A maker of small valves needs a twin pneumatic assembly and leak test station for its own assembly cells. The operator has a sealing plug pressed into each valve body, has the body leak tested, and a good one gets a permanent dot. Testing takes longer than pressing, so there must be two test places: one is loaded while the other tests.

The valve body is given. It weighs up to 1 kg and is 96 mm long between two ports in line. From the ports' axis, its flat foot lies 44 mm below, its top 40 above, its front 9 ahead and its back 21 behind. The back has two 6 mm locating holes, 23 mm to each side and 19 above, and the bore for a 12 x 7 mm cup plug, 17 to the right and 13 below. A lug 6 mm thick reaches 32 mm back from the left 20 mm of the top and takes the dot. Bodies arrive with chips on them.

Powered strokes may run only while both hands are on the controls. A loss of air or current must not release a held part; a loss of current must also empty it. For service, the air must lock off and any stored air be let out.

The price is in the middle range. A small builder of special machines makes it. It can't pay off dies or moulds, and two fitters assemble it with hand tools.

| Target | Value |
|---|---|
| Yearly volume | 10 |
| Floor space | 1050 x 1050 mm at most |
| Height | 2200 mm at most |
| Mass | 300 kg at most, for the pallet truck |
| Table height | 900 mm, level with the benches |
| Load on the table | 1000 N |
| Plug force | up to 2 kN |
| Test pressure | up to 0.7 MPa |
| Leak to find | 1 ml/min in 10 s, 40 ml inside the body |
| Supplies | air 0.5 MPa; 230 V single-phase, 100 W for controls |
| Two-hand control | ISO 13851, type III C |

The designer's answer:

**What the valve body asks for**

Two loads set the design: 2 kN on the plug, and test pressure that pushes the seals off the ports. A port seal in a 13.5 mm seat sees at most 143 mm² x 0.7 MPa = 100 N. The supply is only 0.5 MPa, so test air has to be boosted.

**One press between two test places**

A press in each test fixture would save a transfer, but doubles the dearest axis, which then stands idle during every test. One press in the middle serves both. The fixtures stand 500 mm apart, 420 mm behind the table's edge. The press stands 170 mm in front of their line.

The control box is 600 x 420 x 160 mm. Beside the frame it would make the station at least 900 + 160 = 1060 mm wide, over the limit. It hangs above the work instead and leans 15 degrees toward the operator.

**Holding, sealing and marking**

The body slides back over a flat acetal seat onto two tapered pins, so it goes in one way only. Clamping jaws would need another axis. If one seal head arrives first, the pins take its 402 N: 201 N each sideways, plus a couple of 402 x 19 / 46 = 166 N, so 261 N each.

| Axis | Bore | Thrust at 0.5 MPa | Stroke used |
|---|---|---|---|
| Hold-down, 2 | 25 mm | 245 N | 29 of 75 mm |
| Seal, 4 | 32 mm | 402 N | 16 of 25 mm |
| Marker, 2 | two of 16 mm | 201 N | 15 of 20 mm |
| Shuttle, 1 | 32 mm | 402 N | 44 of 50 mm |
| Plug press, 1 | 25 mm, oil | 2435 N | 16 of 25 mm |

Each seal has four times the thrust that test pressure pushes back with. The marker makes a 0.5 mm dot: 201 N / 0.2 mm² is about 1000 MPa, near the hardness of brass. The lug lies on the nest post under the punch, so the dot doesn't bend it.

Two uprights 12 mm thick carry the seal cylinders, between a 16 mm base and a 12 mm bridge. A seal's 402 N acts 62 mm up a 179 mm upright: 402 x 62 x 117 / 179 = 16 N m, about 7 MPa across the bush hole. Two 9.5 mm rods in bronze bushes keep the hold-down's tie plate from turning.

**Two kilonewtons on a moving slide**

On 0.5 MPa of air, 2 kN needs 4000 mm², a bore of 71 mm, so an 80 mm cylinder would have to ride on the slide. An air-oil intensifier, 63 to 20 mm, multiplies the pressure by 9.9. It stays behind the frame, and a hydraulic cylinder 40 mm square does the work.

If only the ram stood on the base, its thrust would go sideways through the ball guide. So ram and anvil both ride on the carriage with the body, and the force closes inside it. The plug's axis lies 39 mm above the carriage's mid-plane: 2435 x 39 = 95 N m. At the weakest section, across two pin holes, 38 x 16 mm is left, which gives about 63 MPa with the direct pull. The axis also lies 10 mm beside the carriage's middle, which adds 7 MPa. If the air is set to 0.7 MPa, the sum is 97 MPa. Mild steel yields at 235 MPa; fatigue at the pressed pins' holes must still be worked out before release.

Anvil and mount tip about their outer edges, 10 mm from their screws: 2435 x 31 / 10 / 2 = 3.8 kN a screw. M6 screws of class 12.9 at 15 N m hold about 12.5 kN each.

A floating joint between piston rod and pusher leaves the steering to the ball guide.

**From 0.5 MPa to a steady test pressure**

An electric compressor doesn't fit into 100 W. An air-driven 2:1 booster fills a 38 litre tank to 0.8 MPa. Between 0.8 and 0.7 MPa the tank gives 38 litres of free air. One test fills the body and a 100 ml reference chamber, 0.14 x 7 = 1 litre.

A plain pressure sensor would have to see the loss against 0.7 MPa. The test module compares body and chamber over a 2 kPa differential sensor instead. A leak of 1 ml/min from 40 ml gives 0.167 / 40 x 101 kPa = 420 Pa in 10 s, a fifth of its span. An electronic regulator sets the pressure for each station.

**Frame and table**

A welded frame needs a jig and paint, and each later bracket needs new holes. Slotted 40 x 40 aluminium profile is sawn and bolted, which suits ten a year and two fitters.

The table is a steel plate 9.53 mm thick, about 50 kg. With 1000 N in the middle it sags 0.0135 x 1000 x 710² / 16.3 million = 0.4 mm. Aluminium of the same thickness would save 33 kg but sag 1.2 mm, and the mass limit allows steel. Pairs of a round and a diamond pin locate fixtures and press, so they go back to the same place.

**How the pieces are made**

- Most milled fixture and press parts are mild steel, zinc-plated; holes for pins and bushes are reamed.
- The table plate, panels and boxes are laser-cut, and folded where needed. Bare stainless sheet serves around the air gear in the base.
- Heads and bushes are turned, and the guide rods are made from hardened, ground shafting. Of the other made pieces, only the anvil's face and the marking punches are hardened and ground.
- Cylinders, valves, filters, tank, booster, ball guide, switches and controls are bought.

**Hands, wires and hoses**

The start buttons stand 648 mm apart. Their two-hand relay feeds the coils of all cylinder valves, so programming can't bypass it. These valves are closed-centre with pilot checks: a cylinder keeps its grip without air or current. The test valves fall open without current and empty the body. Air jets in the nest blow the body's back clean as it slides on. The press and the port faces have no jets; whether chips upset them has to be tried.

Mains tubes are 10 mm, cylinder tubes 6 mm. The valves' main tube, the two test tubes and the cables from below to the control box rise through openings in the table. Cylinder tubes run above it, from the valves at the rear. Moving ends get a free span. Most sensor leads gather in four modules on the rear posts, and a trunk runs from each to the box.

**Assembly and service**

1. Bolt the base, with plates and feet, and level it.
2. Set in tank, booster, air panel and tray while the top is open.
3. Close with rails and table; add breaker and switch boxes; raise the upper frame with valves and intensifier.
4. Build the fixtures and the press in groups on the bench. Screw their bases down first, then add the bridges and the shuttle.
5. Hang the control box; lay tubes and cables; set throttles and switches.

For service, a lockable valve shuts the air off and a second one drains the tank at the open left side.

**Check against the brief**

- Volume: met; no piece needs a die or mould of its own.
- Floor space: met. 908 mm over the switch brackets, about 10 more where a sensor lead bows out; about 920 mm deep from switch boxes to intensifier.
- Height: met, 1930 mm.
- Mass: met by a tally of the pieces, about 232 kg against the 205 kg estimated; still to be weighed.
- Table height: met, 899.5 mm, trimmed at the feet.
- Table load: met; 0.4 mm sag in the plate's middle, about 0.7 mm over the middle of a side rail. There the rail sees 1000 x 670 / 4 / 6000 = 28 MPa, and yields at about 170.
- Plug force: 2435 N before friction and the intensifier's spring; to be tested.
- Test pressure: met, from 0.8 MPa in the tank.
- Leak: to be tested. The tubes add volume and lower the 420 Pa.
- Supplies: air met, as the booster lifts 0.5 MPa to 0.8; controls not shown yet, to be measured. They take up to 3.4 A x 24 V = 82 W. With the power supply's own losses, at about 88% efficiency, that is 82 / 0.88 = 93 W. The two solenoid valves ahead of the electronic regulators are of a type that holds with 2 W; with plain ones of 7 W it would be (82 + 10) / 0.88 = 105 W. To open, they too take 7 W for a moment, so the controller opens them one after the other: (82 + 5) / 0.88 = 99 W. The 88% is a guess: the power supply must be chosen for at least 87%.
- Two-hand control: type III C relay; to be proved at start-up.
- Loss of air or current: met by the valves' rest positions; holding time to be tested.
- Lock-off and draining: missed for the cylinders, met for the supply and the tank. Pilot checks trap air in them, which goes out only by the valves' overrides; if the fitter forgets one, the slide can crush his hand. Before release, the cylinder lines must get a lockable vent that empties them all. Still to be worked out is how 20 lines can share one vent and yet stay apart in work, and what keeps the hold-downs up once their air is gone. The model lacks this vent.
- Price: not costed, so the middle range isn't shown; bought units, pieces and hours have to be priced.

Weak spots, of which I accept only the first:

- Opening strokes need both hands too, which costs time.
- Only friction stops anvil and mount from sliding: 2 x 12.5 x 0.15 = 3.75 kN, against 3.4 kN at 0.7 MPa. The tightening torque matters, and a tenth in hand is less than its scatter. This stays open: the carriage needs a step or dowels behind both, which the model lacks.

design.py (build123d, millimetres) builds the pieces and their assembly, and ends with product, the parts list, where each made piece names the folder of its shop programs. Its other words: bodies: what moves as one, the first standing still; joins: how the copies of a body hold; joints: a tree, each at 0 in the pose drawn; stops: copies that meet at the end of a range; cables: drawn only; order: each copy with the way it comes from, and how far; show: about six seconds of the product at work; slings: cloth or cord fast to two bodies; carries: the load of its use; yearly: how many are made in a year; spec: the ratings, loads, sizes and flows of such a product; drives: what moves each axis; tools: tool points with their payload. Part 1 of 5:

FILE: design.py
"""Twin pneumatic assembly and leak test station: two clamp-and-seal fixtures, a plug press between them, booster and air preparation below, control box above."""

import math
from collections import defaultdict
from contextlib import contextmanager
from functools import cache

from build123d import *


X, Y, Z, O = Vector(1, 0, 0), Vector(0, 1, 0), Vector(0, 0, 1), Vector(0, 0, 0)
CUT = Mode.SUBTRACT
SIDES = (-1, 1)

# Threads: major diameter and pitch; pipe threads to ISO 228
M3, M4, M5, M6, M8, M10, M16, M22 = (3, 0.5), (4, 0.7), (5, 0.8), (6, 1), (8, 1.25), (10, 1.5), (16, 2), (22, 1)
G18, G14, G12 = (9.728, 0.907), (13.157, 1.337), (20.955, 1.814)
TAP_DRILL = {3: 2.5, 4: 3.3, 5: 4.2, 6: 5, 8: 6.8, 16: 14, 9.728: 8.8}
CLEAR = {3: 3.4, 4: 4.5, 5: 5.5, 6: 6.6, 8: 9, 10: 11}
COUNTERBORE = {3: 6.5, 4: 8, 5: 9.5, 6: 11, 8: 14}
CLINCH_HOLE, STANDOFF_D, DOWEL, WASHER_T = {4: 5.4, 6: 8.7}, {4: 7.1}, 6, 1.6

# Stock sheet and plate
THIN, SHEET, MEDIUM, THICK, HEAVY, GUSSET_T, PLATE_T, GUARD_T = 1.21, 1.52, 1.9, 2.66, 3.42, 7.94, 9.53, 3
EDGE_BREAK = 0.3  # on the cut edges that a hand meets

# Frame, of 40 x 40 profile with 8 mm slots and an M8 core
P, SLOT, LIP, SLOT_DEPTH, CORE = 40, 8.2, 4.3, 12.3, 6.8
WIDTH, DEPTH, BASE_Z, POST_L = 900, 750, 100, 750
BASE_TOP, RAIL_Z = BASE_Z + P, BASE_Z + POST_L + P / 2
TABLE = RAIL_Z + P / 2 + PLATE_T
POST_X, INNER_X = (WIDTH - P) / 2, WIDTH / 2 - P
FRONT_Y, REAR_Y, UPPER_Y = P / 2, DEPTH - P / 2, 560
HEAD_Z = TABLE + POST_L + P / 2
LINTEL_Z, CROSSBAR_Z = HEAD_Z - 120, TABLE + 171
BEARER_X = 258
CORE_TAP, CORE_SEAT = 24, 14
BRACKET, BRACKET_W, BRACKET_T, BRACKET_HOLE = 42, 28, 5, 24
BRACKET_STEPS = [(42, 7), (35, 11), (33, 15), (28, 16)]  # of the two at the head of the front centre post
FOOT_PLATE, FOOT_STUD, FOOT_RAIL = 100, 65, 78
TABLE_SCREWS = [(s * POST_X, y) for s in SIDES for y in (130, 330)] + [(s * 210, y) for s in SIDES for y in (FRONT_Y, REAR_Y)]
UPPER_FEET = [(s * POST_X, y) for s in SIDES for y in (UPPER_Y, DEPTH - P)]
TABLE_EARTH = (330, 130)
TABLE_WAY = (365, 650, 60, 70)  # x, y and size of the two cable ways

# Lower bay
TRAY_W, TRAY_Y, PANEL_Y, PANEL_W, PANEL_H, PANEL_FOOT = 890, 66, 295, 790, 307, 32
TRAY_TOP = BASE_TOP + THICK
TRAY_SCREWS = [(s * POST_X, y) for s in SIDES for y in (160, 270)]
FILTER_X, FILTER_Z, FILTER_OFF = [-334 + 130 * k for k in range(3)], 385, 40
FILTER_SCREWS = [(s * 17, 32) for s in SIDES]
REGULATOR_X, REGULATOR_Z = (183, 333), 398
REGULATOR_SCREWS = [(s * 16, -18) for s in SIDES]
AIR_Y = PANEL_Y - FILTER_OFF
ITV_X, ITV_Y, ITV_SCREW, ITV_PORT = (98, 249), 104, 35, 35
SOLENOID_X, SOLENOID_Y, SOLENOID_SCREW, SOLENOID_PORT = (50, 199), 205, 10, 16
TANK_Y, TANK_Z, TANK_D, TANK_L, TANK_FOOT, SADDLE_Z = 480, 360, 250, 800, 138, 496
SADDLE, BOOSTER_Z, BOOSTER_FOOT, BOOSTER_BOLTS = (124, 176), 587, 8, [(a * 44, b * 76) for a in SIDES for b in SIDES]
BOOSTER_RODS, BOOSTER_BARREL = [(-46, -46), (-46, 46), (60, 0)], 148
BOOSTER_EXHAUST, SILENCER = (0, 60, 38), (16.5, 40)  # port in the back of the centre body; diameter and length of a silencer
BOOSTER_PORT, O_RING, O_GROOVE = 18, (24, 2.5), (29, 22.2, 2)  # the ring is squeezed by a fifth between booster and saddle
DRAIN_Z, BLEED_AT, BLEED_SCREW = -TANK_D / 2 - 12, (-POST_X, 605), 26  # the tank drains to a valve at the open left side
DUMP_PORT = 19  # dump valve on the outlet of the tank
REAR_W, REAR_TOP, STRIP_W = 720, 1020, 90
REAR_SCREWS = [(s * 320, z) for s in SIDES for z in (BASE_Z + P / 2, RAIL_Z)]
STRIP_SCREWS = (220, 760)
INTENSIFIER_X, INTENSIFIER_FEET, INTENSIFIER_BORES, INTENSIFIER_AXIS = 200, (-72, 152), (63, 20), 40  # air-oil intensifier of the plug press, behind the rear table rail
INTENSIFIER_PORTS = (125, -50)  # oil and air
TUBE_D, MAIN_TUBES, TIE_BITE = 10, [(266, 222), (256, 232), (270, 236)], 0.2  # y and z of the tubes to booster, valves and tank, where they are tied
TUBE_TIES = (165, 291)  # x of the tie round the first two, and of the one round all three
LEAD_HOLDER_X, LEAD_HOLDER_H, LEAD_D = 250, 10, 6  # holds the pressure controllers' leads over the front rail

# Operator's switches under the table's edge
BUTTON_X, BUTTON_Z, BUTTON_Y, BUTTON_W, BUTTON_TOP = (324, 412), 776.5, -48, 84, 886
BUTTON_RAIL, BUTTON_SCREW, BUTTON_WAY, BUTTON_HOLE = 30, 25, (22, 21), 12
BREAKER_X, BREAKER_Z, BREAKER_BACK, BREAKER_SIZE = 338, 667, 88, (107, 88, 182)
BREAKER_PLATE = (277, 536, 762)
BREAKER_POST, BREAKER_SCREWS, BREAKER_SPARES = (660, 740), [(0, -60), (0, 60)], [(x, 548) for x in (321, 354, 374)]
BREAKER_GLANDS = {"Breaker gland": (-34, -1, 12), "Feed gland": (20, 1, 8), "Earth gland": (-16, 1, 4)}  # x, lower or upper end, cable
FEED_D, HOLDER_H, HOLDER_T = BREAKER_GLANDS["Feed gland"][2], 6, 2
FEED_HOLDERS = [((INNER_X, y, RAIL_Z), -X, Y) for y in (220, 480)] + [((POST_X, UPPER_Y + P, z), Y, Z) for z in (1100, 1500)]
JUNCTION_X, JUNCTION_Z, JUNCTION_SIZE, JUNCTION_SCREW = 387, (577, 474), (82, 80), 25
JUNCTION_RAIL, JUNCTION_RAIL_SCREW, JUNCTION_W, END_STOP_W = 44, 14, 20, 10

# The one work piece that press and fixtures take: a valve body with two ports in line, on a flat foot.
# Its back has the bore for a cup plug and two holes for the nest pins; a lug 6 thick reaches 32 back from the left 20 of its top, to take the pass mark
PART_L, PART_Y, PART_FOOT, PART_TOP = 96, (-9, 21), 44, 40  # length between the ports, front and back, foot below and top above the ports
PART_PLUG, PART_PINS = (17, -13), [(s * 23, 19) for s in SIDES]  # from the middle between the ports, to the right and up
PIN_TAPER, PIN_FIT, PIN_PLAY = 5, 0.02, 0.1  # ground locating pins, their shanks r6 in holes H7
TABLE_PIN, DIAMOND_LAND = (20, 9), 1.8  # length and depth in the table; of each pair the second is a diamond pin

# Test fixture: x from its centre, y from the seals' axis, z from the table
# The part is slid back over the seat onto the two nest pins, which key it and take the thrust of either seal head; its lug then lies on the nest post, under the punch
STATION_X, STATION_Y = 250, 420
FIX_W, FIX_Y, FIX_T = 240, (-70, 102), 16
FIX_SCREWS = [(s * 86, y) for s in SIDES for y in (-55, 86)]
FIX_DOWELS = [(-86, -30), (86, 60)]
UPRIGHT_T, UPRIGHT_Y, UPRIGHT_H, UPRIGHT_SCREW = 12, (-58, 58), 179, 42
UPRIGHT_X, SEAL_Z = (FIX_W - UPRIGHT_T) / 2, 78
ROD_BUSH_D, ROD_BUSH_BORE, ROD_BUSH_FLANGE = 22, 16.2, (34, 4)  # brass bush in each upright
BRIDGE_Z, BRIDGE_T, BRIDGE_Y = FIX_T + UPRIGHT_H, 12, (-70, 70)
BRIDGE_TOP = BRIDGE_Z + BRIDGE_T
FASCIA, FASCIA_T, FASCIA_Z, FASCIA_SCREW = (160, 40), 4.76, 198, 40
SHIELD, SHIELD_Z = (212, 165), 235
GUIDE_X, GUIDE_D, GUIDE_L, KNOB_ROD_L, KNOB_STUD = 60, 9.525, 192, 164, 12
BUSH_D, BUSH_BORE, BUSH_COLLAR, BUSH_FIT = 14, 9.6, (16, 22), 0.05
TIE, TIE_GAP = (144, 24, 12), 4  # behind the fascia
PAD_D, PAD_H, PAD_NECK, PAD_TAP, PAD_NUT = 30, 28, (21, 6), 19, 4
HEAD_NOSE, HEAD_BODY, HEAD_COLLAR, HEAD_SHANK = (20, 13), (26, 29), (30, 39), (15.8, 49)  # diameter of each step, and where it ends
HEAD_L, HEAD_PORT, HEAD_FLAT, HEAD_BORE, STUD_L = HEAD_SHANK[1], 21, 11, 4, 12
HEAD_FLATS = (HEAD_NOSE[1], HEAD_BODY[1])
FACE_SEAL, SEAL_D, SEAL_SEAT = (9, 2.5), 13.5, 2  # O-ring 9 x 2.5: the part squeezes it by a fifth, and then lies on metal
MARKER_AT, MARKER_SCREW, MARKER_WINDOW, PUNCH_X, PUNCH_REACH = (-17, 45), 34, (56, 20), -20, 62
CHUCK_D, CHUCK_L, CHUCK_BORE, CHUCK_SCREW, CHUCK_STUD = 12, 43, (6, 20), 9, 9  # holder of the punch
PUNCH_D, PUNCH_L = 5.9, PUNCH_REACH - CHUCK_L + CHUCK_BORE[1]
PUNCH_POINT = (0.1, 3)  # radius and length: 201 N sink it into brass or aluminium to a dot of 0.5
NEST, NEST_Y, NEST_SCREWS = (96, 96, 12), PART_Y[1], (53, 71, 89)
NEST_PINS, NEST_PIN = [(x, SEAL_Z - FIX_T + z) for x, z in PART_PINS], (32, 8)  # length, and how deep it sits in the post
NEST_POST, NEST_POST_SCREW, JET_X, JET_Z, JET_D = (88, 22), 30, 10, 76, 2  # post and blow-off jets
SEAT, SEAT_SCREW, SEAT_GRIP = (46, 58, SEAL_Z - PART_FOOT - FIX_T), 17, 9
SEAT_Y = NEST_Y - 0.5 - SEAT[1] / 2
EYE_AT, EYE_SCREW, EYE_LENS = (46, 13.5), 16, -8  # the lens looks up at the part's foot, beside the seat

# Plug press: y from the shuttle's axis, z from the table
# The part stands on the carriage between three pins and the peg, free to slide along its ports; the shuttle clamps it between the seals in the pusher and the port stand.
# The ram then presses home the plug that sits on its nose, while the peg backs the part, and the plug is tested through the port
PRESS_Y, PRESS_X, PRESS_SPAN, PRESS_T = 250, (-131, 150), (-40, 90), 12
PRESS_SCREWS = [(x, 72) for x in (-110, 135)] + [(-110, 0), (138, -26)]
PRESS_DOWELS = [(-85, 72), (110, 72)]
STAND_W, STAND_SCREW, STAND_X, STAND_H = 76, 22, (-83, 113), (105, 90)
GUSSET, GUSSET_FOOT, GUSSET_SIDE = (45, 86, 6), 24, 40
GUSSET_Y = -(STAND_W - GUSSET_T) / 2
GUIDE_RAIL, GUIDE_RAIL_X, GUIDE_RAIL_Y, RAIL_SCREWS, CAR_X, CAR_H = 180, 21, 5, range(-80, 81, 40), 27, 16  # miniature ball guide, size 15 long block
CAR_BODY, CAR_L, CAR_SCREWS = 43.4, 58.8, [(a * 12.5, b * 12.5) for a in SIDES for b in SIDES]
CARRIAGE_X, CARRIAGE_Y, CARRIAGE_T, CAR_SEAT = (3, 53), (-28, 66), 16, 7.5
CARRIAGE_TOP = PRESS_T + CAR_H + CARRIAGE_T
CARRIAGE_PINS = [(x, y + s * (DOWEL / 2 + PIN_PLAY)) for s, y, row in zip(SIDES, PART_Y, ((8,), (8, 48))) for x in row]
CARRIAGE_PIN, SHUTTLE_Z = (20, 10), CARRIAGE_TOP + PART_FOOT
PUSHER, PUSHER_X, PUSHER_Z = (42, 40, 66), -69, 51
PLUG_X, PLUG_Z, PLUG_SCREW = PUSHER_X + PUSHER[0] + PART_L / 2 + PART_PLUG[0], SHUTTLE_Z + PART_PLUG[1], 8
ANVIL, ANVIL_Y, ANVIL_R, ANVIL_FILLET = (44, 16, 14), CARRIAGE_Y[0], 11.5, 5
MOUNT, MOUNT_R, RAM = (52, 16, 50), 16, (36, 12, 10)
PEG, PEG_SHANK = (16, PART_Y[0] - ANVIL_Y - ANVIL[1]), (10.9, 8)
PLUG_SCREW_IN, PLUG_SCREW_SEAT = 6, 7  # the screws of anvil and mount, class 12.9 at 15 N m, stand near the faces that the press lifts
RAM_NOSE = (10, 6)  # takes a cup plug of 12 x 7 by its inside; the plug needs up to 2 kN
SLEEVE_D, SLEEVE_FLANGE, SLEEVE_FLOAT, SLEEVE_PLAY = 11, (15.5, 2), 0.75, 0.2  # floating joint between rod and pusher: play to each side and along the rod
PUSHER_SEAT, CAP_HOLLOW, CAP_SCREW = (20, 20), 13, 5  # a blind cap over the joint seals the part's far port
SLEEVE_L = PUSHER[0] - PUSHER_SEAT[1] + SLEEVE_PLAY + SLEEVE_FLANGE[1]
SHOE, SHOE_SCREW, DRAW_Z, DRAW_D = (24, 32, 26), 10, 35, 9.525

# Start sensors under their hoods, and the block in the test line of the plug press
HOOD_AT, HOOD, HOOD_Z, HOOD_WALL = [(-407, 45), (150, 25)], (51, 54, 58), 17, 66
HOOD_SCREWS, HOOD_SIDE, SENSOR_SCREWS = [(s * 14, 18) for s in SIDES], [(y, 42) for y in (24, 42)], [(6, z) for z in (34, 52)]
TOUCH_X = -2  # each hood is open at the left, where a finger meets the sensor's face
HOOD_PLATE, HOOD_POST_AT, HOOD_POST = ((-27.5, 33), (-3, 130)), (24, 95), (12, 38)  # long sole of the left hood, and the post that holds it down
HOOD_LIFT = (MEDIUM, 0)
MASTER_AT, MASTER, MASTER_PORT, MASTER_SENSOR, MASTER_SCREW = (158, 128), (30, 44, 30), 17, 22, 15

# Upper frame
GUARD_Z, GUARD_NOTCH, GUARD_WAY = 1074, 295, (118, 1452, 56)
GUARD_SLOTS, GUARD_SLOT = [(s * 100, 1296) for s in SIDES], (40, 156)
GUARD_RAILS = [(s * 378, z) for s in SIDES for z in (LINTEL_Z, HEAD_Z)]
GUARD_POSTS = [(s * POST_X, z) for s in SIDES for z in (1145, 1440)]
BACK_Z = (1186, 1570)
BACK_SCREWS = [(s * POST_X, z) for s in SIDES for z in (1220, 1540)]
MANIFOLD_X, MANIFOLD_Z, MANIFOLD_SCREWS = 80, 1253, [(a * 40, b * 14) for a in SIDES for b in SIDES]
VALVE_PITCH, VALVES, MANIFOLD_EXHAUST = 19, 6, (0, 32, 17)
JET_VALVE, SPACER_H = 3, 16  # counted from the middle of the machine; it stands on a spacer regulator
TESTER_X, TESTER_Z, TESTER_SCREW, TESTER, TESTER_COILS = 275, 1300, 26, (104, 44, 30), 6
REFERENCE_X, REFERENCE, DIFFERENTIAL_X = 26, (36, 98), -24  # on each test valve: the reference chamber, 100 ml inside, and the differential sensor
TEST_BLOCK, TEST_BLOCK_X, TEST_BLOCK_SCREW, TEST_BLOCK_PORT = (36, 40, 25), (-110, -68, 44, 86), -11, 12
TERMINAL_X, TERMINAL_Z, TERMINAL_H, TERMINAL_SCREW = (303, 441), 1440, 126, 45
MODULE, MODULE_X, MODULE_SCREW, MODULE_EAR, CHANNELS, CHANNEL_PITCH = (42, 88, 20), (338, 386), 50, 1.2, 7, 8
CHANNEL_AT, TRUNK_AT = (1, 17, 25), (12, -MODULE[1] / 2, 10)

# Gear bay, between lintel and head rails
GEAR_Z, GEAR_EAR, GEAR_FACE = (1560, 1685), (441, 1645), DEPTH - P - MEDIUM
GEAR_POSTS, GEAR_RAIL = [(s * POST_X, 1600) for s in SIDES], [(s * 150, HEAD_Z) for s in SIDES]  # screws of the back plate
GEAR_WAYS, GEAR_WAY_D = [(-362, 1588), (362, 1588), (245, 1600)], 25  # grommets for the leads from behind
SIDE_DUCT, SIDE_DUCT_X, SIDE_DUCT_Z, SIDE_DUCT_SCREW = (100, 25, 40), 395.5, 1612, 28
COIL_TERMINAL, COIL_TERMINAL_X, COIL_TERMINAL_Z, COIL_TERMINAL_SCREWS = (32, 37, 24), 363, 1641, [(s * 9, -8) for s in SIDES]
AMPLIFIER, AMPLIFIER_AT, AMPLIFIER_SCREWS = (50, 70, 58), (318, 1613), [(0, s * 24) for s in SIDES]

# Control box: x from its middle, y up from its lower edge, z out of the door's face
BOX_AT, BOX_TILT, BOX_W, BOX_H, BOX_D, DOOR_LIP = (0, 350, 1486), 15, 600, 420, 160, 20
BOX_FRONT, BOX_INSET = 15, SHEET + 1  # the door laps over the body with 1 of play
SCREEN, SCREEN_CUT, SCREEN_Z = (269, 212), (258, 200), 208
DEVICE_X, DEVICE_Z, DEVICE_HOLE = 232, [69 + 62 * k for k in range(5)], 22.3  # IEC 60947-5-1
CORNER_LEG, BOX_CORNER_L, DOOR_CORNER_L = 20, 130, 10
LIP_SCREW, PULL, PULL_SCREW = 9.5, (60, 31, 12), 18
LOCK_Y, LOCK_STANDOFF = DOOR_LIP + STANDOFF_D[4] / 2, 4  # a captive screw locks the door, whose lip stops on its standoff
FERRULE_D, FERRULE_H, FERRULE_LIP, LOCK_TURNS = 6.4, 6, 1, 7
HINGE_Y, HINGE_L, KNUCKLE, LEAF_T, HINGE_SCREW = (70, 210, 350), 50, 4, 2, 15  # torque hinges, 5.4 N m in all against the 3.7 N m of the leaning door
HINGE_X, HINGE_Z = -BOX_W / 2 - KNUCKLE, -DOOR_LIP - KNUCKLE
HINGE_REACH = DOOR_LIP + KNUCKLE - LIP_SCREW
DOOR_OPEN, CORD_D, CORD_BEND = 110, 3, 18  # a cord stops the door before its hinges bind
CORD_EYE, CORD_BARREL, CORD_DROP = (9, 8), (5, 14), 5
CORD_ENDS = (40, BOX_H - SHEET, -LIP_SCREW), (80, BOX_H - BOX_INSET - SHEET, -LIP_SCREW - 2 * CORD_BEND)
DOOR_EARTH, BODY_EARTH = (-230, SHEET, -LIP_SCREW), (-180, BOX_INSET + SHEET, -100)
GROMMET_AT, GROMMET_HOLE = (152, 70), 48
FEED_AT, FEED_HOLE = (281, 60), 16.2  # the mains comes in through the back, by a gland M16 of its own
TILT_X, TILT_FLANGE, TILT_HOLE, TILT_SCREWS, BACKING_W = 215, 32, 19, (45, 195), 26
MOUNTING, MOUNTING_LIFT, EARTH_AT = (530, 340), 10, (244, 90)
MOUNTING_SCREWS = [(a * 255, BOX_H / 2 + b * 155) for a in SIDES for b in SIDES]
DIN_Z, DIN_L, DIN_SCREW, DUCT_Z = (115, 305), 480, 225, 210  # top-hat rail 35 x 7.5, EN 60715
BLOCKS, BLOCK_W, TIER_Z, TIER_STEP = 52, 5.2, (19, 33, 47), 11  # three-tier terminal blocks
MOUNTING_NUTS = [(s * DIN_SCREW, y) for s in SIDES for y in (*DIN_Z, DUCT_Z)] + [EARTH_AT]

# Cylinders: bore, stroke, rod, length of the barrel, rod standing out of it
CYLINDERS = {
    "Seal cylinder": (32, 25, 16, 58, 7),
    "Press cylinder": (25, 25, 14, 57, 7),  # hydraulic
    "Shuttle cylinder": (32, 50, 16, 83, 14),  # ordered with an extended rod
    "Clamp cylinder": (25, 75, 10, 171, BRIDGE_T + TIE_GAP),  # ordered with a long M8 rod thread
    "Marker cylinder": (16, 20, 8, 92, 2),
}
# How far each rod is out when its tool meets the part
WORK_STROKE = {
    "Seal cylinder": (FIX_W - PART_L) / 2 - CYLINDERS["Seal cylinder"][4] - HEAD_L,
    "Press cylinder": CARRIAGE_Y[1] - CYLINDERS["Press cylinder"][4] - RAM[1] - RAM[2] - PART_Y[1],
    "Shuttle cylinder": STAND_X[1] - PUSHER_X - PUSHER[0] - PART_L,
    "Clamp cylinder": BRIDGE_Z - TIE_GAP - TIE[2] - PAD_NUT - PAD_H - SEAL_Z - PART_TOP,
    "Marker cylinder": BRIDGE_Z - PUNCH_REACH - SEAL_Z - PART_TOP,
}
COMPACT_SCREWS, CLAMP_SCREW, PISTON_T, TWIN_X = [(-17, -17), (17, 17)], 19, 13, 17
PRESS_BARREL, PRESS_BOLTS = 40, [(a * 14, b * 14) for a in SIDES for b in SIDES]  # of the press cylinder
SQUEEZE = 0.3  # of the seals
SUPPLY_MPA, HIGHEST_MPA, OIL_RATIO = 0.5, 0.7, (INTENSIFIER_BORES[0] / INTENSIFIER_BORES[1]) ** 2


# ---------------------------------------------------------------- features, for use inside a BuildPart

def plane(at, z=Z, x=None):
    z = Vector(z)
    return Plane(origin=at, z_dir=z, x_dir=x if x is not None else Y if abs(z.X) > 0.9 else X)


def about(size, middle=0):
    return middle - size / 2, middle + size / 2


def block(x, y, z, r=0, along=Axis.Z, mode=Mode.ADD):
    """A block between the bounds x, y and z, with the edges along one axis rounded."""
    (x0, x1), (y0, y1), (z0, z1) = sorted(x), sorted(y), sorted(z)
    solid = Solid.make_box(x1 - x0, y1 - y0, z1 - z0, Plane(origin=(x0, y0, z0)))
    add(solid.fillet(r, solid.edges().filter_by(along)) if r else solid, mode=mode)


def boss(at, along, d, length, mode=Mode.ADD):
    with Locations(plane(at, along)):
        Cylinder(d / 2, length, align=(Align.CENTER, Align.CENTER, Align.MIN), mode=mode)


def hexagon(at, along, across, length, mode=Mode.ADD):
    with BuildSketch(plane(at, along)) as section:
        RegularPolygon(across / 2, 6, major_radius=False)
    extrude(section.sketch, length, dir=along, mode=mode)


def turned(outline, at=O, along=Z, mode=Mode.ADD):
    """Revolves an outline of (radius, length) about an axis."""
    radial = plane(at, along).x_dir
    with BuildSketch(Plane(origin=at, x_dir=radial, z_dir=radial.cross(Vector(along)))) as section:
        Polygon(*outline, align=None)
    revolve(section.sketch, Axis(at, along), mode=mode)


def ring(at, along, outside, inside, length, mode=Mode.ADD):
    turned([(inside / 2, 0), (outside / 2, 0), (outside / 2, length), (inside / 2, length)], at, along, mode)


def point_of(d):
    """Length of a 118 degree drill point."""
    return d / 2 / math.tan(math.radians(59))


def holes(points, into, d, depth, blind=False):
    for at in points:
        turned([(0, 0), (d / 2, 0), (d / 2, depth), (0, depth + blind * point_of(d))], at, into, CUT)


def counterbores(points, into, size, depth, seat):
    d, wide = CLEAR[size], COUNTERBORE[size]
    for at in points:
        turned([(0, 0), (wide / 2, 0), (wide / 2, seat), (d / 2, seat), (d / 2, depth), (0, depth)], at, into, CUT)


def taps(points, into, thread, depth):
    """Blind tapped holes, drilled three pitches deeper than the thread."""
    d, core, drilled = thread[0], TAP_DRILL[thread[0]], depth + 3 * thread[1]
    for at in points:
        turned([(0, 0), (d / 2, 0), (d / 2, depth), (core / 2, depth), (core / 2, drilled), (0, drilled + point_of(core))], at, into, CUT)


def dowel_holes(points, into, depth):
    """Blind holes reamed H7, drilled 2 deeper."""
    core = DOWEL - 0.2
    for at in points:
        turned([(0, 0), (DOWEL / 2, 0), (DOWEL / 2, depth), (core / 2, depth), (core / 2, depth + 2), (0, depth + 2 + point_of(core))], at, into, CUT)


def flange(a, b, out, up, t, height):
    """A right-angle bend of inside radius t and its flange, along the sheet's edge from a to b on the outside of the bend."""
    a, b = Vector(a), Vector(b)
    with BuildSketch(Plane(origin=a, x_dir=out, z_dir=out.cross(up))) as section:
        with BuildLine():
            RadiusArc((0, 0), (2 * t, 2 * t), -2 * t)
            Polyline((2 * t, 2 * t), (2 * t, height), (t, height), (t, 2 * t))
            RadiusArc((t, 2 * t), (0, t), t)
            Line((0, t), (0, 0))
        make_face()
    extrude(section.sketch, (b - a).length, dir=(b - a).normalized())


def break_edges(sheet, t, size):
    """Chamfers the long edges of a sheet's cut faces."""
    def is_cut(face):
        return face.geom_type == GeomType.PLANE and any(abs(edge.length - t) < 0.01 for edge in face.edges()) and face.area < t * face.outer_wire().length

    if size:
        chamfer([edge for face in sheet.faces() if is_cut(face) for edge in face.edges().filter_by(GeomType.LINE) if edge.length > 80], size)


def on(z, points):
    return [(x, y, z) for x, y in points]


def pierce(points, d):
    """Round holes in the sketch at hand."""
    with Locations(*points):
        Circle(d / 2, mode=CUT)


def panel(x, y, r=0):
    """A rectangle between the bounds x and y in the sketch at hand."""
    with Locations((sum(x) / 2, sum(y) / 2)):
        RectangleRounded(x[1] - x[0], y[1] - y[0], r) if r else Rectangle(x[1] - x[0], y[1] - y[0])


# ---------------------------------------------------------------- frame

def profile_outline():
    """The profile's section: four T-slots."""
    half, floor = P / 2, P / 2 - SLOT_DEPTH
    wall = [(SLOT / 2, half - LIP), (9.5, half - LIP), (9.5, 12.5), (4.25, floor)]
    side = [(half - 1.5, half), (SLOT / 2 + 0.8, half), (SLOT / 2, half - 0.8), *wall]
    side = [(half - 0.45, half - 0.45), *side, *[(-x, y) for x, y in reversed(side)]]
    outline = []
    for _ in range(4):
        outline += side
        side = [(-y, x) for x, y in side]
    return outline


PROFILE_VOIDS = [((0, 0), CORE)] + [((a * 14.8, b * 14.8), 6) for a in SIDES for b in SIDES]


def profile(length):
    with BuildSketch() as section:
        Polygon(*profile_outline(), align=None)
        for at, d in PROFILE_VOIDS:
            pierce([at], d)
    extrude(section.sketch, length, dir=Z)


def make_post():
    with BuildPart() as post:
        profile(POST_L)
        holes([O], Z, M8[0], CORE_TAP)
        holes([Z * POST_L], -Z, M8[0], CORE_TAP)
    return post.part


def make_centre_post():
    with BuildPart() as post:
        profile(POST_L - P)
        holes([Z * (POST_L - P)], -Z, M8[0], CORE_TAP)
    return post.part


def make_upper_centre_post():
    with BuildPart() as post:
        profile(LINTEL_Z - P / 2 - TABLE)
    return post.part


def make_long_rail():
    with BuildPart() as rail:
        profile(WIDTH - 2 * P)
    return rail.part


def make_side_rail():
    with BuildPart() as rail:
        profile(DEPTH - 2 * P)
    return rail.part


def make_table_rail():
    with BuildPart() as rail:
        profile(WIDTH)
        counterbores([(0, P / 2, z) for z in (P / 2, WIDTH / 2, WIDTH - P / 2)], -Y, 8, P, CORE_SEAT)
    return rail.part


def make_head_rail():
    length = DEPTH - UPPER_Y
    with BuildPart() as rail:
        profile(length)
        counterbores([(0, P / 2, z) for z in (P / 2, length - P / 2)], -Y, 8, P, CORE_SEAT)
    return rail.part


def make_foot_plate():
    with BuildPart() as plate:
        with BuildSketch():
            panel((0, FOOT_PLATE), (0, FOOT_PLATE), 2)
            pierce([(P / 2, P / 2)], CLEAR[8])
            pierce([(FOOT_RAIL, P / 2), (P / 2, FOOT_RAIL)], CLEAR[6] + 0.4)
            pierce([(FOOT_STUD, FOOT_STUD)], M16[0])
        extrude(amount=PLATE_T)
    return plate.part


def on_stations(points):
    return [(s * STATION_X + x, STATION_Y + y) for s in SIDES for x, y in points]


TABLE_DOWELS = on_stations(FIX_DOWELS) + [(x, PRESS_Y + y) for x, y in PRESS_DOWELS]


def make_table_plate(edge=EDGE_BREAK):
    sink = 13.5  # for ISO 10642 M6
    with BuildPart() as plate:
        with BuildSketch():
            panel(about(WIDTH), (0, DEPTH), 3)
            with Locations(*[(s * TABLE_WAY[0], TABLE_WAY[1]) for s in SIDES]):
                RectangleRounded(*TABLE_WAY[2:], 12, mode=CUT)
            pierce([(x, y - BRACKET_HOLE) for x, y in UPPER_FEET], CLEAR[6])
            pierce([(0, UPPER_Y + P + BRACKET_HOLE)], M6[0])
            pierce(on_stations(FIX_SCREWS) + [(x, PRESS_Y + y) for x, y in PRESS_SCREWS], M8[0])
            pierce(TABLE_DOWELS, DOWEL)
            pierce([(a + x, b + y) for a, b in HOOD_AT for x, y in HOOD_SCREWS] + [(MASTER_AT[0], MASTER_AT[1] + s * MASTER_SCREW) for s in SIDES] + [TABLE_EARTH], M4[0])
            pierce([Vector(HOOD_AT[0]) + Vector(HOOD_POST_AT)], M4[0])
        extrude(amount=PLATE_T)
        break_edges(plate, PLATE_T, edge)
        for at in on(PLATE_T, TABLE_SCREWS):
            turned([(0, 0), (sink / 2, 0), (CLEAR[6] / 2, (sink - CLEAR[6]) / 2), (CLEAR[6] / 2, PLATE_T), (0, PLATE_T)], at, -Z, CUT)
    return plate.part


# ---------------------------------------------------------------- panels and brackets: upright ones are drawn in x and height, with z toward the operator

def make_tray(edge=EDGE_BREAK):
    with BuildPart() as tray:
        with BuildSketch():
            panel(about(TRAY_W), (TRAY_Y, PANEL_Y - 1), 3)
            with Locations(*[(s * TRAY_W / 2, TRAY_Y) for s in SIDES]):
                RectangleRounded(160, 44, 5, mode=CUT)  # clears the feet's studs
            pierce(TRAY_SCREWS, CLEAR[6])
            pierce([(x + s * ITV_SCREW, ITV_Y) for x in ITV_X for s in SIDES], CLINCH_HOLE[4])
            pierce([(x, SOLENOID_Y + s * SOLENOID_SCREW) for x in SOLENOID_X for s in SIDES], CLEAR[4])
        extrude(amount=THICK)
        break_edges(tray, THICK, edge)
    return tray.part


def make_air_panel(edge=EDGE_BREAK):
    t = HEAVY
    with BuildPart() as sheet:
        with BuildSketch():
            panel(about(PANEL_W), (2 * t, PANEL_H))
            pierce([(x + a, FILTER_Z - BASE_TOP + b) for x in FILTER_X for a, b in FILTER_SCREWS], CLINCH_HOLE[4])
            pierce([(x + a, REGULATOR_Z - BASE_TOP + b) for x in REGULATOR_X for a, b in REGULATOR_SCREWS], CLEAR[5])
        extrude(amount=-t)
        flange((-PANEL_W / 2, 2 * t, 0), (PANEL_W / 2, 2 * t, 0), -Y, -Z, t, PANEL_FOOT)
        holes([(s * BEARER_X, 0, 12 - PANEL_FOOT) for s in SIDES], Y, CLEAR[6], t)
        break_edges(sheet, t, edge)
    return sheet.part


INTENSIFIER_SCREWS = [(INTENSIFIER_X - x, RAIL_Z) for x in INTENSIFIER_FEET]


def make_lower_rear_panel(edge=EDGE_BREAK):
    with BuildPart() as sheet:
        with BuildSketch():
            panel(about(REAR_W - 1), (BASE_Z, REAR_TOP), 3)
            pierce(REAR_SCREWS + INTENSIFIER_SCREWS, CLEAR[6])
        extrude(amount=MEDIUM)
        break_edges(sheet, MEDIUM, edge)
    return sheet.part


def make_rear_strip(edge=EDGE_BREAK):
    with BuildPart() as sheet:
        with BuildSketch():
            panel((P / 2 - STRIP_W, P / 2), (BASE_Z, RAIL_Z + P / 2), 3)
            pierce([(0, z) for z in STRIP_SCREWS], CLEAR[6])
        extrude(amount=THIN)
        break_edges(sheet, THIN, edge)
    return sheet.part


def make_upper_rear_panel(edge=EDGE_BREAK):
    with BuildPart() as sheet:
        with BuildSketch():
            panel(about(WIDTH), BACK_Z, 3)
            pierce(BACK_SCREWS, CLEAR[6])
            pierce([(s * MANIFOLD_X + x, MANIFOLD_Z + z) for s in SIDES for x, z in MANIFOLD_SCREWS], CLEAR[4])
            pierce([(a * TESTER_X + b * TESTER_SCREW, TESTER_Z) for a in SIDES for b in SIDES], CLEAR[4])
        extrude(amount=MEDIUM)
        break_edges(sheet, MEDIUM, edge)
    return sheet.part


SIDE_DUCT_SCREWS = [(a * SIDE_DUCT_X, SIDE_DUCT_Z + b * SIDE_DUCT_SCREW) for a in SIDES for b in SIDES]
GEAR_SCREWS = [(s * COIL_TERMINAL_X + x, COIL_TERMINAL_Z + z) for s in SIDES for x, z in COIL_TERMINAL_SCREWS] + [(AMPLIFIER_AT[0] + x, AMPLIFIER_AT[1] + z) for x, z in AMPLIFIER_SCREWS]


def make_gear_plate(edge=EDGE_BREAK):
    """Closes the back of the gear bay; its ears lie on the rear posts, under the head rails."""
    with BuildPart() as sheet:
        with BuildSketch() as outline:
            panel(about(2 * INNER_X - 2), GEAR_Z)
            panel(about(2 * GEAR_EAR[0]), (GEAR_Z[0], GEAR_EAR[1]))
            fillet(outline.vertices(), 3)
            pierce(GEAR_POSTS + GEAR_RAIL, CLEAR[6])
            pierce(GEAR_WAYS, GEAR_WAY_D)
            pierce(SIDE_DUCT_SCREWS, CLINCH_HOLE[4])
            pierce(GEAR_SCREWS, CLEAR[4])
        extrude(amount=MEDIUM)
        break_edges(sheet, MEDIUM, edge)
    return sheet.part


def make_rear_guard():
    top = HEAD_Z + P / 2
    with BuildPart() as sheet:
        with BuildSketch():
            panel(about(WIDTH - 6), (GUARD_Z, top - 3), 4)
            with Locations((0, top)):
                RectangleRounded(2 * GUARD_NOTCH, 2 * (top - LINTEL_Z + P / 2 + 4), 10, mode=CUT)
            with Locations(*GUARD_SLOTS):
                RectangleRounded(*GUARD_SLOT, 8, mode=CUT)
            pierce(GUARD_RAILS + GUARD_POSTS, CLEAR[6] + 0.4)
            with Locations((GUARD_WAY[0], GUARD_WAY[1] + 50)):
                SlotCenterToCenter(100, GUARD_WAY[2], rotation=90, mode=CUT)  # open at the top: the guard comes off with the cables in place
        extrude(amount=GUARD_T)
    return sheet.part


def make_button_bracket():
    t, half = HEAVY, BUTTON_W / 2
    with BuildPart() as bracket:
        with BuildSketch() as web:
            panel((-half, half), (2 * t, BUTTON_TOP - BUTTON_Z))
            fillet(web.vertices().group_by(Axis.Y)[-1], 5)
            pierce([(s * BUTTON_RAIL, RAIL_Z - BUTTON_Z) for s in SIDES], CLEAR[6])
            pierce([(s * BUTTON_WAY[0], BUTTON_WAY[1]) for s in SIDES], BUTTON_HOLE)
        extrude(amount=t)
        flange((-half, 2 * t, 0), (half, 2 * t, 0), -Y, Z, t, 89)
        holes([(s * BUTTON_SCREW, 0, -BUTTON_Y) for s in SIDES], Y, CLEAR[4], t)
    return bracket.part


def make_breaker_bracket(edge=EDGE_BREAK):
    t, (left, low, high) = HEAVY, BREAKER_PLATE
    reach = BREAKER_BACK + t
    with BuildPart() as bracket:
        with BuildSketch():
            panel((left + 2 * t, INNER_X - 2 * t), (low, high))
            pierce([(BREAKER_X + x, BREAKER_Z + z) for x, z in BREAKER_SCREWS], CLEAR[5])
            pierce(BREAKER_SPARES, CLEAR[4])
        extrude(amount=t)
        flange((INNER_X - 2 * t, low, 0), (INNER_X - 2 * t, high, 0), X, Z, t, reach - 6)
        flange((left + 2 * t, low, 0), (left + 2 * t, high, 0), -X, Z, t, 30)
        holes([(INNER_X, z, reach - FRONT_Y) for z in BREAKER_POST], -X, CLEAR[6], t)
        break_edges(bracket, t, edge)
    return bracket.part


def make_junction_plate():
    width, height = JUNCTION_SIZE
    with BuildPart() as plate:
        with BuildSketch():
            panel((15 - width, 15), about(height), 6)
            pierce([(0, s * JUNCTION_SCREW) for s in SIDES], CLEAR[6])
            pierce([(JUNCTION_X - POST_X + s * JUNCTION_RAIL_SCREW, 0) for s in SIDES], CLINCH_HOLE[4])
        extrude(amount=MEDIUM)
    return plate.part


def make_terminal_plate():
    with BuildPart() as plate:
        with BuildSketch():
            panel(TERMINAL_X, about(TERMINAL_H), 6)
            pierce([(POST_X, s * TERMINAL_SCREW) for s in SIDES], CLEAR[6])
            pierce([(x, s * MODULE_SCREW) for x in MODULE_X for s in SIDES], CLINCH_HOLE[4])
        extrude(amount=MEDIUM)
    return plate.part


def make_test_block():
    """Joins the test valve (behind), the seal head's tube (on top) and the pressure sensor (in front)."""
    width, depth, height = TEST_BLOCK
    with BuildPart() as piece:
        with BuildSketch():
            Rectangle(width, depth)
            pierce([(TEST_BLOCK_SCREW, 0)], CLEAR[6])
        extrude(amount=height)
        holes([(0, -depth / 2, TEST_BLOCK_PORT)], Y, TAP_DRILL[5], depth)
        holes([(0, 0, height)], -Z, TAP_DRILL[5], height - TEST_BLOCK_PORT, blind=True)
        for at, into in (((0, -depth / 2, TEST_BLOCK_PORT), Y), ((0, depth / 2, TEST_BLOCK_PORT), -Y), ((0, 0, height), -Z)):
            holes([at], into, M5[0], 7)
    return piece.part


def make_hood_foot():
    t, (width, depth, _) = THICK, HOOD
    with BuildPart() as foot:
        with BuildSketch() as sole:
            panel(about(width + 4), (-3, depth + 1 - t))
            fillet(sole.vertices().group_by(Axis.Y)[0], 3)
            pierce(HOOD_SCREWS, CLEAR[4])
        extrude(amount=t)
        flange((-width / 2 - 2, depth + 1 - t, 0), (width / 2 + 2, depth + 1 - t, 0), Y, Z, t, HOOD_WALL)
        holes([(x, depth + 1, z) for x, z in SENSOR_SCREWS], Y, CLEAR[4], t)
    return foot.part


def make_hood_plate():
    with BuildPart() as plate:
        with BuildSketch():
            panel(*HOOD_PLATE, 3)
            pierce([*HOOD_SCREWS, HOOD_POST_AT], CLEAR[4])
        extrude(amount=MEDIUM)
    return plate.part


def make_hood_post():
    r, length, bore = HOOD_POST[0] / 2, HOOD_POST[1], CLEAR[4] / 2
    with BuildPart() as post:
        turned([(bore, 0), (r - 0.5, 0), (r, 0.5), (r, length - 0.5), (r - 0.5, length), (bore, length)])
    return post.part


def make_hood():
    """Its top lies on z = 0; the front and the right side are folded down."""
    t, (width, depth, height) = SHEET, HOOD
    half = width / 2 - 2 * t
    with BuildPart() as hood:
        with BuildSketch() as top:
            panel((-width / 2, half), (2 * t, depth))
            fillet(top.vertices().group_by(Axis.Y)[-1].sort_by(Axis.X)[0], 3)
        extrude(amount=-t)
        flange((-width / 2, 2 * t, 0), (half - 0.5, 2 * t, 0), -Y, -Z, t, height)
        block(about(width), (0, t), (-height, -2 * t - 1))
        flange((half, 2 * t + 0.5, 0), (half, depth, 0), X, -Z, t, height)
        holes([(width / 2, y, z - HOOD_Z - height) for y, z in HOOD_SIDE], -X, CLEAR[4], t)
    return hood.part


def make_master_block():
    """Tees a pressure sensor into the test line of the plug press."""
    width, depth, height = MASTER
    with BuildPart() as piece:
        with BuildSketch():
            Rectangle(width, depth)
            pierce([(0, s * MASTER_SCREW) for s in SIDES], CLEAR[4])
        extrude(amount=height)
        holes([(width / 2, 0, MASTER_PORT)], -X, TAP_DRILL[G18[0]], 20, blind=True)
        holes([(width / 2, 0, MASTER_PORT)], -X, G18[0], 10)
        holes([(0, 0, height)], -Z, TAP_DRILL[5], height - MASTER_PORT, blind=True)
        holes([(0, 0, height)], -Z, M5[0], 6)
        holes([(-width / 2, 0, MASTER_SENSOR)], X, TAP_DRILL[5], width / 2 - 1, blind=True)
        holes([(-width / 2, 0, MASTER_SENSOR)], X, M5[0], 6)
    return piece.part


# ---------------------------------------------------------------- control box: x across, y up, z out of the door's face

def folded_tray(width, height, z, up, t, wall):
    """A sheet with its four edges folded up, and a relief at each corner."""
    a, b = width / 2 - 2 * t, height / 2 - 2 * t
    block((-a, a), about(2 * b, BOX_H / 2), (z, z + up.Z * t))
    for s in SIDES:
        flange((s * a, BOX_H / 2 - b + 0.5, z), (s * a, BOX_H / 2 + b - 0.5, z), X * s, up, t, wall)
        flange((-a + 0.5, BOX_H / 2 + s * b, z), (a - 0.5, BOX_H / 2 + s * b, z), Y * s, up, t, wall)
        rise = (z + up.Z * (2 * t + 1), z + up.Z * wall)
        block((s * width / 2, s * (width / 2 - t)), about(height - 2 * t - 0.6, BOX_H / 2), rise)
        block(about(width - 2 * t - 0.6), (BOX_H / 2 + s * height / 2, BOX_H / 2 + s * (height / 2 - t)), rise)


def break_rim(tray, z, size):
    if size:
        chamfer([edge for edge in tray.edges().filter_by_position(Axis.Z, z - 0.01, z + 0.01) if edge.length > 80], size)


DOOR_LEAF_SCREWS = [(-BOX_W / 2, y + s * HINGE_SCREW, HINGE_Z + HINGE_REACH) for y in HINGE_Y for s in SIDES]
BOX_LEAF_SCREWS = [(BOX_INSET - BOX_W / 2, y + s * HINGE_SCREW, HINGE_Z - HINGE_REACH) for y in HINGE_Y for s in SIDES]
PULL_SCREWS = [(s * PULL_SCREW, 0, -LIP_SCREW) for s in SIDES]
DEVICES = {"Selector": (0, SIDES), "Key switch": (1, SIDES), "Reset button": (2, SIDES), "Buzzer": (3, SIDES), "Power lamp": (4, (-1,))}


def make_box_door(edge=EDGE_BREAK):
    with BuildPart() as door:
        folded_tray(BOX_W, BOX_H, 0, -Z, SHEET, DOOR_LIP)
        block(about(SCREEN_CUT[0]), about(SCREEN_CUT[1], SCREEN_Z), (-SHEET, 0), r=1, mode=CUT)
        holes([(s * DEVICE_X, DEVICE_Z[row], 0) for row, sides in DEVICES.values() for s in sides], -Z, DEVICE_HOLE, SHEET)
        holes(DOOR_LEAF_SCREWS, X, CLINCH_HOLE[4], SHEET)
        holes(PULL_SCREWS, Y, CLINCH_HOLE[4], SHEET)
        holes([DOOR_EARTH], -Y, CLEAR[4], SHEET)
        holes(CORD_ENDS[:1], Y, CLEAR[4], SHEET)
        break_rim(door, -DOOR_LIP, edge)
    return door.part


def make_box_body(edge=EDGE_BREAK):
    with BuildPart() as box:
        folded_tray(BOX_W - 2 * BOX_INSET, BOX_H - 2 * BOX_INSET, -BOX_D, Z, SHEET, BOX_D - BOX_FRONT)
        holes([(s * TILT_X - TILT_HOLE, y, -BOX_D) for s in SIDES for y in TILT_SCREWS], Z, CLEAR[6], SHEET)
        holes(on(-BOX_D, MOUNTING_SCREWS), Z, STANDOFF_D[4], SHEET)
        holes([(GROMMET_AT[0], BOX_INSET, -GROMMET_AT[1])], Y, GROMMET_HOLE, SHEET)
        holes([(*FEED_AT, -BOX_D)], Z, FEED_HOLE, SHEET)
        holes([(0, BOX_INSET, -LOCK_Y)], Y, STANDOFF_D[4], SHEET)
        holes([BODY_EARTH], -Y, CLEAR[4], SHEET)
        holes(CORD_ENDS[1:], Y, CLEAR[4], SHEET)
        holes(BOX_LEAF_SCREWS, X, CLINCH_HOLE[4], SHEET)
        break_rim(box, -BOX_FRONT, edge)
    return box.part


def corner_angle(length):
    """Welded into a folded tray's corner, it ties two walls together."""
    with BuildPart() as corner:
        block((2 * SHEET, CORNER_LEG), (0, SHEET), about(length))
        flange((2 * SHEET, 0, -length / 2), (2 * SHEET, 0, length / 2), -X, Y, SHEET, CORNER_LEG)
    return corner.part


def make_box_corner():
    return corner_angle(BOX_CORNER_L)


def make_door_corner():
    return corner_angle(DOOR_CORNER_L)

def make_backing_strip():
    """Spreads the pull of a tilt bracket's screws over the back of the box."""
    with BuildPart() as strip:
        with BuildSketch():
            panel(about(BACKING_W), (TILT_SCREWS[0] - 20, TILT_SCREWS[1] + 20), 4)
            pierce([(0, y) for y in TILT_SCREWS], CLEAR[6])
        extrude(amount=THICK)
    return strip.part


def make_mounting_plate():
    with BuildPart() as plate:
        with BuildSketch():
            panel(about(MOUNTING[0]), about(MOUNTING[1], BOX_H / 2), 5)
            pierce(MOUNTING_SCREWS, CLEAR[4])
            pierce(MOUNTING_NUTS, CLINCH_HOLE[4])
        extrude(amount=MEDIUM)
    return plate.part


def make_door_pull():
    t, (width, depth, drop) = SHEET, PULL
    with BuildPart() as pull:
        with BuildSketch():
            panel(about(width), (2 * t, depth + 2))
            pierce([(s * PULL_SCREW, LIP_SCREW) for s in SIDES], CLEAR[4])
            pierce([(0, LOCK_Y)], FERRULE_D)
        extrude(amount=-t)
        flange((-width / 2, 2 * t, 0), (width / 2, 2 * t, 0), -Y, -Z, t, drop)
    return pull.part


BOX = Location(Plane(origin=BOX_AT, x_dir=X, z_dir=(-Y).rotate(Axis.X, BOX_TILT)))


def make_tilt_bracket():
    """A wedge between the upper rails and the back of the box, with a flange on each; drawn in place about its web."""
    t, back = THICK, Plane(BOX * Pos(0, 0, -BOX_D))
    low, high = (back.from_local_coords((0, y, -2 * t)) for y in (TILT_SCREWS[0] - 22, TILT_SCREWS[1] + 22))
    foot, head = (Vector(0, UPPER_Y - 2 * t, z) for z in (LINTEL_Z - 16, HEAD_Z + 16))
    with BuildPart() as bracket:
        with BuildSketch(Plane.YZ):
            Polygon(*[(p.Y, p.Z) for p in (foot, head, high, low)], align=None)
        extrude(amount=t / 2, both=True)
        flange(foot - X * t / 2, head - X * t / 2, Y, X, t, TILT_FLANGE + t / 2)
        flange(low + X * t / 2, high + X * t / 2, back.z_dir, -X, t, TILT_FLANGE + t / 2)
        holes([(TILT_HOLE, UPPER_Y, z) for z in (LINTEL_Z, HEAD_Z)], -Y, CLEAR[6], t)
        holes([back.from_local_coords((-TILT_HOLE, y, 0)) for y in TILT_SCREWS], -back.z_dir, CLINCH_HOLE[6], t)
    return bracket.part


# ---------------------------------------------------------------- test fixture

UPRIGHT_SCREWS = [(a * UPRIGHT_X, b * UPRIGHT_SCREW) for a in SIDES for b in SIDES]
UPRIGHT_DOWELS = [(s * UPRIGHT_X, 0) for s in SIDES]
SEAT_SCREWS = [(0, SEAT_Y + s * SEAT_SCREW) for s in SIDES]
POST_SCREWS = [(s * NEST_POST_SCREW, NEST_Y + NEST[2] + NEST_POST[1] / 2) for s in SIDES]


def make_fixture_base():
    with BuildPart() as base:
        with BuildSketch():
            panel(about(FIX_W), FIX_Y)
            pierce(FIX_DOWELS + UPRIGHT_DOWELS, DOWEL)
        extrude(amount=FIX_T)
        counterbores(on(FIX_T, FIX_SCREWS), -Z, 8, FIX_T, 8.5)
        counterbores(on(0, UPRIGHT_SCREWS), Z, 5, FIX_T, 7)
        counterbores(on(0, POST_SCREWS), Z, 6, FIX_T, 7)
        taps(on(FIX_T, SEAT_SCREWS), -Z, M4, 9)
        taps([(EYE_AT[0] + s * EYE_SCREW, EYE_AT[1], FIX_T) for s in SIDES], -Z, M3, 8)
    return base.part


def make_upright():
    """Drawn lying: x along the fixture's depth, y up, z through it."""
    axis = (0, SEAL_Z - FIX_T)
    with BuildPart() as upright:
        with BuildSketch():
            panel(UPRIGHT_Y, (0, UPRIGHT_H))
            pierce([axis], ROD_BUSH_D)
            pierce([(x, axis[1] + y) for x, y in COMPACT_SCREWS], M5[0])
        extrude(amount=UPRIGHT_T / 2, both=True)
        for y, into, thread in ((0, Y, M5), (UPRIGHT_H, -Y, M6)):
            taps([(s * UPRIGHT_SCREW, y, 0) for s in SIDES], into, thread, 15)
            holes([(0, y, 0)], into, DOWEL, 12, blind=True)
    return upright.part


def make_bridge():
    with BuildPart() as bridge:
        with BuildSketch():
            panel(about(FIX_W), BRIDGE_Y)
            with Locations(MARKER_AT):
                RectangleRounded(*MARKER_WINDOW, 5, mode=CUT)
            pierce(UPRIGHT_SCREWS, CLEAR[6])
            pierce(UPRIGHT_DOWELS, DOWEL)
            pierce([(s * GUIDE_X, 0) for s in SIDES], BUSH_D)
            pierce([(0, 0)], 13)
            pierce([(0, s * CLAMP_SCREW) for s in SIDES], CLEAR[5])
            pierce([(MARKER_AT[0] + s * MARKER_SCREW, MARKER_AT[1]) for s in SIDES], CLEAR[4])
        extrude(amount=BRIDGE_T)
        taps([(s * FASCIA_SCREW, BRIDGE_Y[0], BRIDGE_T / 2) for s in SIDES], Y, M5, 11)
    return bridge.part


FASCIA_SCREWS = [(s * FASCIA_SCREW, BRIDGE_Z + BRIDGE_T / 2) for s in SIDES]


def make_fascia():
    with BuildPart() as fascia:
        with BuildSketch():
            panel(about(FASCIA[0]), about(FASCIA[1], FASCIA_Z), 1)
            pierce(FASCIA_SCREWS, CLEAR[5])
        extrude(amount=FASCIA_T)
    return fascia.part


def make_fixture_guard():
    with BuildPart() as guard:
        with BuildSketch():
            panel(about(SHIELD[0]), about(SHIELD[1], SHIELD_Z), 3)
            pierce(FASCIA_SCREWS, 6)
        extrude(amount=GUARD_T)
    return guard.part


def make_tie_plate():
    with BuildPart() as plate:
        with BuildSketch():
            RectangleRounded(*TIE[:2], 4)
            pierce([(0, 0)], 8.2)
        extrude(amount=TIE[2])
        counterbores([(s * GUIDE_X, 0, 0) for s in SIDES], Z, 5, TIE[2], 6)
    return plate.part


def make_guide_rod():
    r = GUIDE_D / 2
    with BuildPart() as rod:
        turned([(0, 0), (r - 0.5, 0), (r, 0.5), (r, GUIDE_L - 0.8), (r - 0.8, GUIDE_L), (0, GUIDE_L)])
        taps([O], Z, M5, 12)
    return rod.part


def stud(thread, z, length):
    """Outline of a threaded stud from its shoulder at z to its tip, with a relief and a lead-in."""
    r, pitch = thread[0] / 2, thread[1]
    root = r - 0.7 * pitch
    return [(root, z), (root, z + 2), (r, z + 2), (r, z + length - 0.7 * pitch), (root, z + length), (0, z + length)]


def make_knob_rod():
    r = GUIDE_D / 2
    with BuildPart() as rod:
        turned([(0, 0), (r - 0.5, 0), (r, 0.5), (r, KNOB_ROD_L - 0.3), (r - 0.3, KNOB_ROD_L), *stud(M6, KNOB_ROD_L, KNOB_STUD)])
        taps([O], Z, M5, 12)
    return rod.part


def make_guide_bush():
    """The collar stands on z = 0 at the far end; the spigot is pressed into the bridge."""
    seat, (wide, high), bore = (BUSH_D + BUSH_FIT) / 2, BUSH_COLLAR, BUSH_BORE / 2
    with BuildPart() as bush:
        turned([(bore, 0), (wide / 2 - 0.5, 0), (wide / 2, 0.5), (wide / 2, high), (seat, high), (seat, high + BRIDGE_T - 1.5), (seat - 0.5, high + BRIDGE_T - 0.5), (bore, high + BRIDGE_T - 0.5)])
    return bush.part


def make_upright_bush():
    """Steadies a seal head's rod in the upright; its flange stands on z = 0, and its spigot is pressed in."""
    seat, (wide, t), bore = (ROD_BUSH_D + BUSH_FIT) / 2, ROD_BUSH_FLANGE, ROD_BUSH_BORE / 2
    end = t + UPRIGHT_T - 0.5
    with BuildPart() as bush:
        turned([(bore, 0), (wide / 2 - 0.5, 0), (wide / 2, 0.5), (wide / 2, t), (seat, t), (seat, end - 1), (seat - 0.5, end), (bore, end)])
    return bush.part


def make_pad():
    r, neck, shoulder = PAD_D / 2, PAD_NECK[0] / 2, PAD_H - PAD_NECK[1]
    with BuildPart() as pad:
        turned([(0, 0), (r - 1, 0), (r, 1), (r, shoulder - 0.5), (r - 0.5, shoulder), (neck, shoulder), (neck, PAD_H - 0.5), (neck - 0.5, PAD_H), (0, PAD_H)])
        taps([Z * PAD_H], -Z, M8, PAD_TAP)
    return pad.part


# The threads on all moving tools are set with threadlocker, and the air ports with sealant

def make_seal_head():
    """Its nose lies on z = 0; test air comes in at the side and leaves through the seal."""
    (nose, a), (body, b), (collar_r, c), (shank, _) = ((d / 2, z) for d, z in (HEAD_NOSE, HEAD_BODY, HEAD_COLLAR, HEAD_SHANK))
    with BuildPart() as head:
        turned([(0, 0), (nose - 0.5, 0), (nose, 0.5), (nose, a), (body - 0.5, a), (body, a + 0.5), (body, b), (collar_r - 0.5, b), (collar_r, b + 0.5),
                (collar_r, c - 0.5), (collar_r - 0.5, c), (shank, c), (shank, HEAD_L - 0.5), (shank - 0.5, HEAD_L), *stud(M8, HEAD_L, STUD_L)])
        holes([O], Z, SEAL_D, SEAL_SEAT)
        holes([O], Z, HEAD_BORE, HEAD_PORT + 3, blind=True)
        for s in SIDES:
            block(about(HEAD_COLLAR[0]), (s * HEAD_FLAT, s * collar_r), HEAD_FLATS, mode=CUT)  # spanner flats; one of them seats the elbow
        holes([(0, HEAD_FLAT, HEAD_PORT)], -Y, TAP_DRILL[5], HEAD_FLAT, blind=True)
        holes([(0, HEAD_FLAT, HEAD_PORT)], -Y, M5[0], 5.5)
    return head.part


def make_punch_holder():
    """Its mouth lies on z = 0; the punch stands on the floor of its bore, under a set screw."""
    r = CHUCK_D / 2
    with BuildPart() as holder:
        turned([(0, 0), (r - 1, 0), (r, 1), (r, CHUCK_L - 0.3), (r - 0.3, CHUCK_L), *stud(M5, CHUCK_L, CHUCK_STUD)])
        holes([O], Z, *CHUCK_BORE)
        holes([(0, -r, CHUCK_SCREW)], Y, M3[0], r)
    return holder.part


def make_punch(grinding_stock=0):
    r, (tip, cone) = PUNCH_D / 2, PUNCH_POINT
    with BuildPart() as punch:
        turned([(0, 0), (tip + grinding_stock, 0), (r, cone - 2 * grinding_stock), (r, PUNCH_L - 0.3), (r - 0.3, PUNCH_L), (0, PUNCH_L)])
    return punch.part


def make_nest_plate():
    """Drawn lying, its face on z = 0 and its back below."""
    width, height, t = NEST
    with BuildPart() as plate:
        with BuildSketch():
            panel(about(width), (0, height))
            pierce(NEST_PINS, DOWEL)
            pierce([(s * JET_X, JET_Z) for s in SIDES], JET_D)
        extrude(amount=-t)
        counterbores([(0, y, 0) for y in NEST_SCREWS], -Z, 4, t, 5)
    return plate.part


def make_nest_post():
    """Carries the nest plate and its pins, backs the part's lug under the punch, and leads air to the two jets that blow chips from behind the part."""
    (width, t), height = NEST_POST, NEST[1]
    with BuildPart() as post:
        with BuildSketch():
            panel(about(width), (0, height))
        extrude(amount=-t)
        taps([(0, y, 0) for y in NEST_SCREWS], -Z, M4, 12)
        dowel_holes(on(0, NEST_PINS), -Z, NEST_PIN[1] + 1)
        taps([(s * NEST_POST_SCREW, 0, -t / 2) for s in SIDES], Y, M6, 15)
        holes([(s * JET_X, height, -t / 2) for s in SIDES], -Y, TAP_DRILL[5], height - JET_Z + 2, blind=True)
        holes([(s * JET_X, height, -t / 2) for s in SIDES], -Y, M5[0], 7)
        holes([(s * JET_X, JET_Z, 0) for s in SIDES], -Z, JET_D, t / 2, blind=True)
    return post.part


def make_seat():
    with BuildPart() as seat:
        with BuildSketch():
            with Locations((0, SEAT_Y)):
                RectangleRounded(*SEAT[:2], 3)
        extrude(amount=SEAT[2])
        counterbores(on(SEAT[2], SEAT_SCREWS), -Z, 4, SEAT[2], SEAT[2] - SEAT_GRIP)
    return seat.part


# ---------------------------------------------------------------- plug press

STAND_SCREWS = [(x + UPRIGHT_T / 2, s * STAND_SCREW) for x in STAND_X for s in SIDES]
STAND_DOWELS = [(x + UPRIGHT_T / 2, 0) for x in STAND_X]
GUSSET_SCREWS = [(x - GUSSET_FOOT, GUSSET_Y) for x in STAND_X]
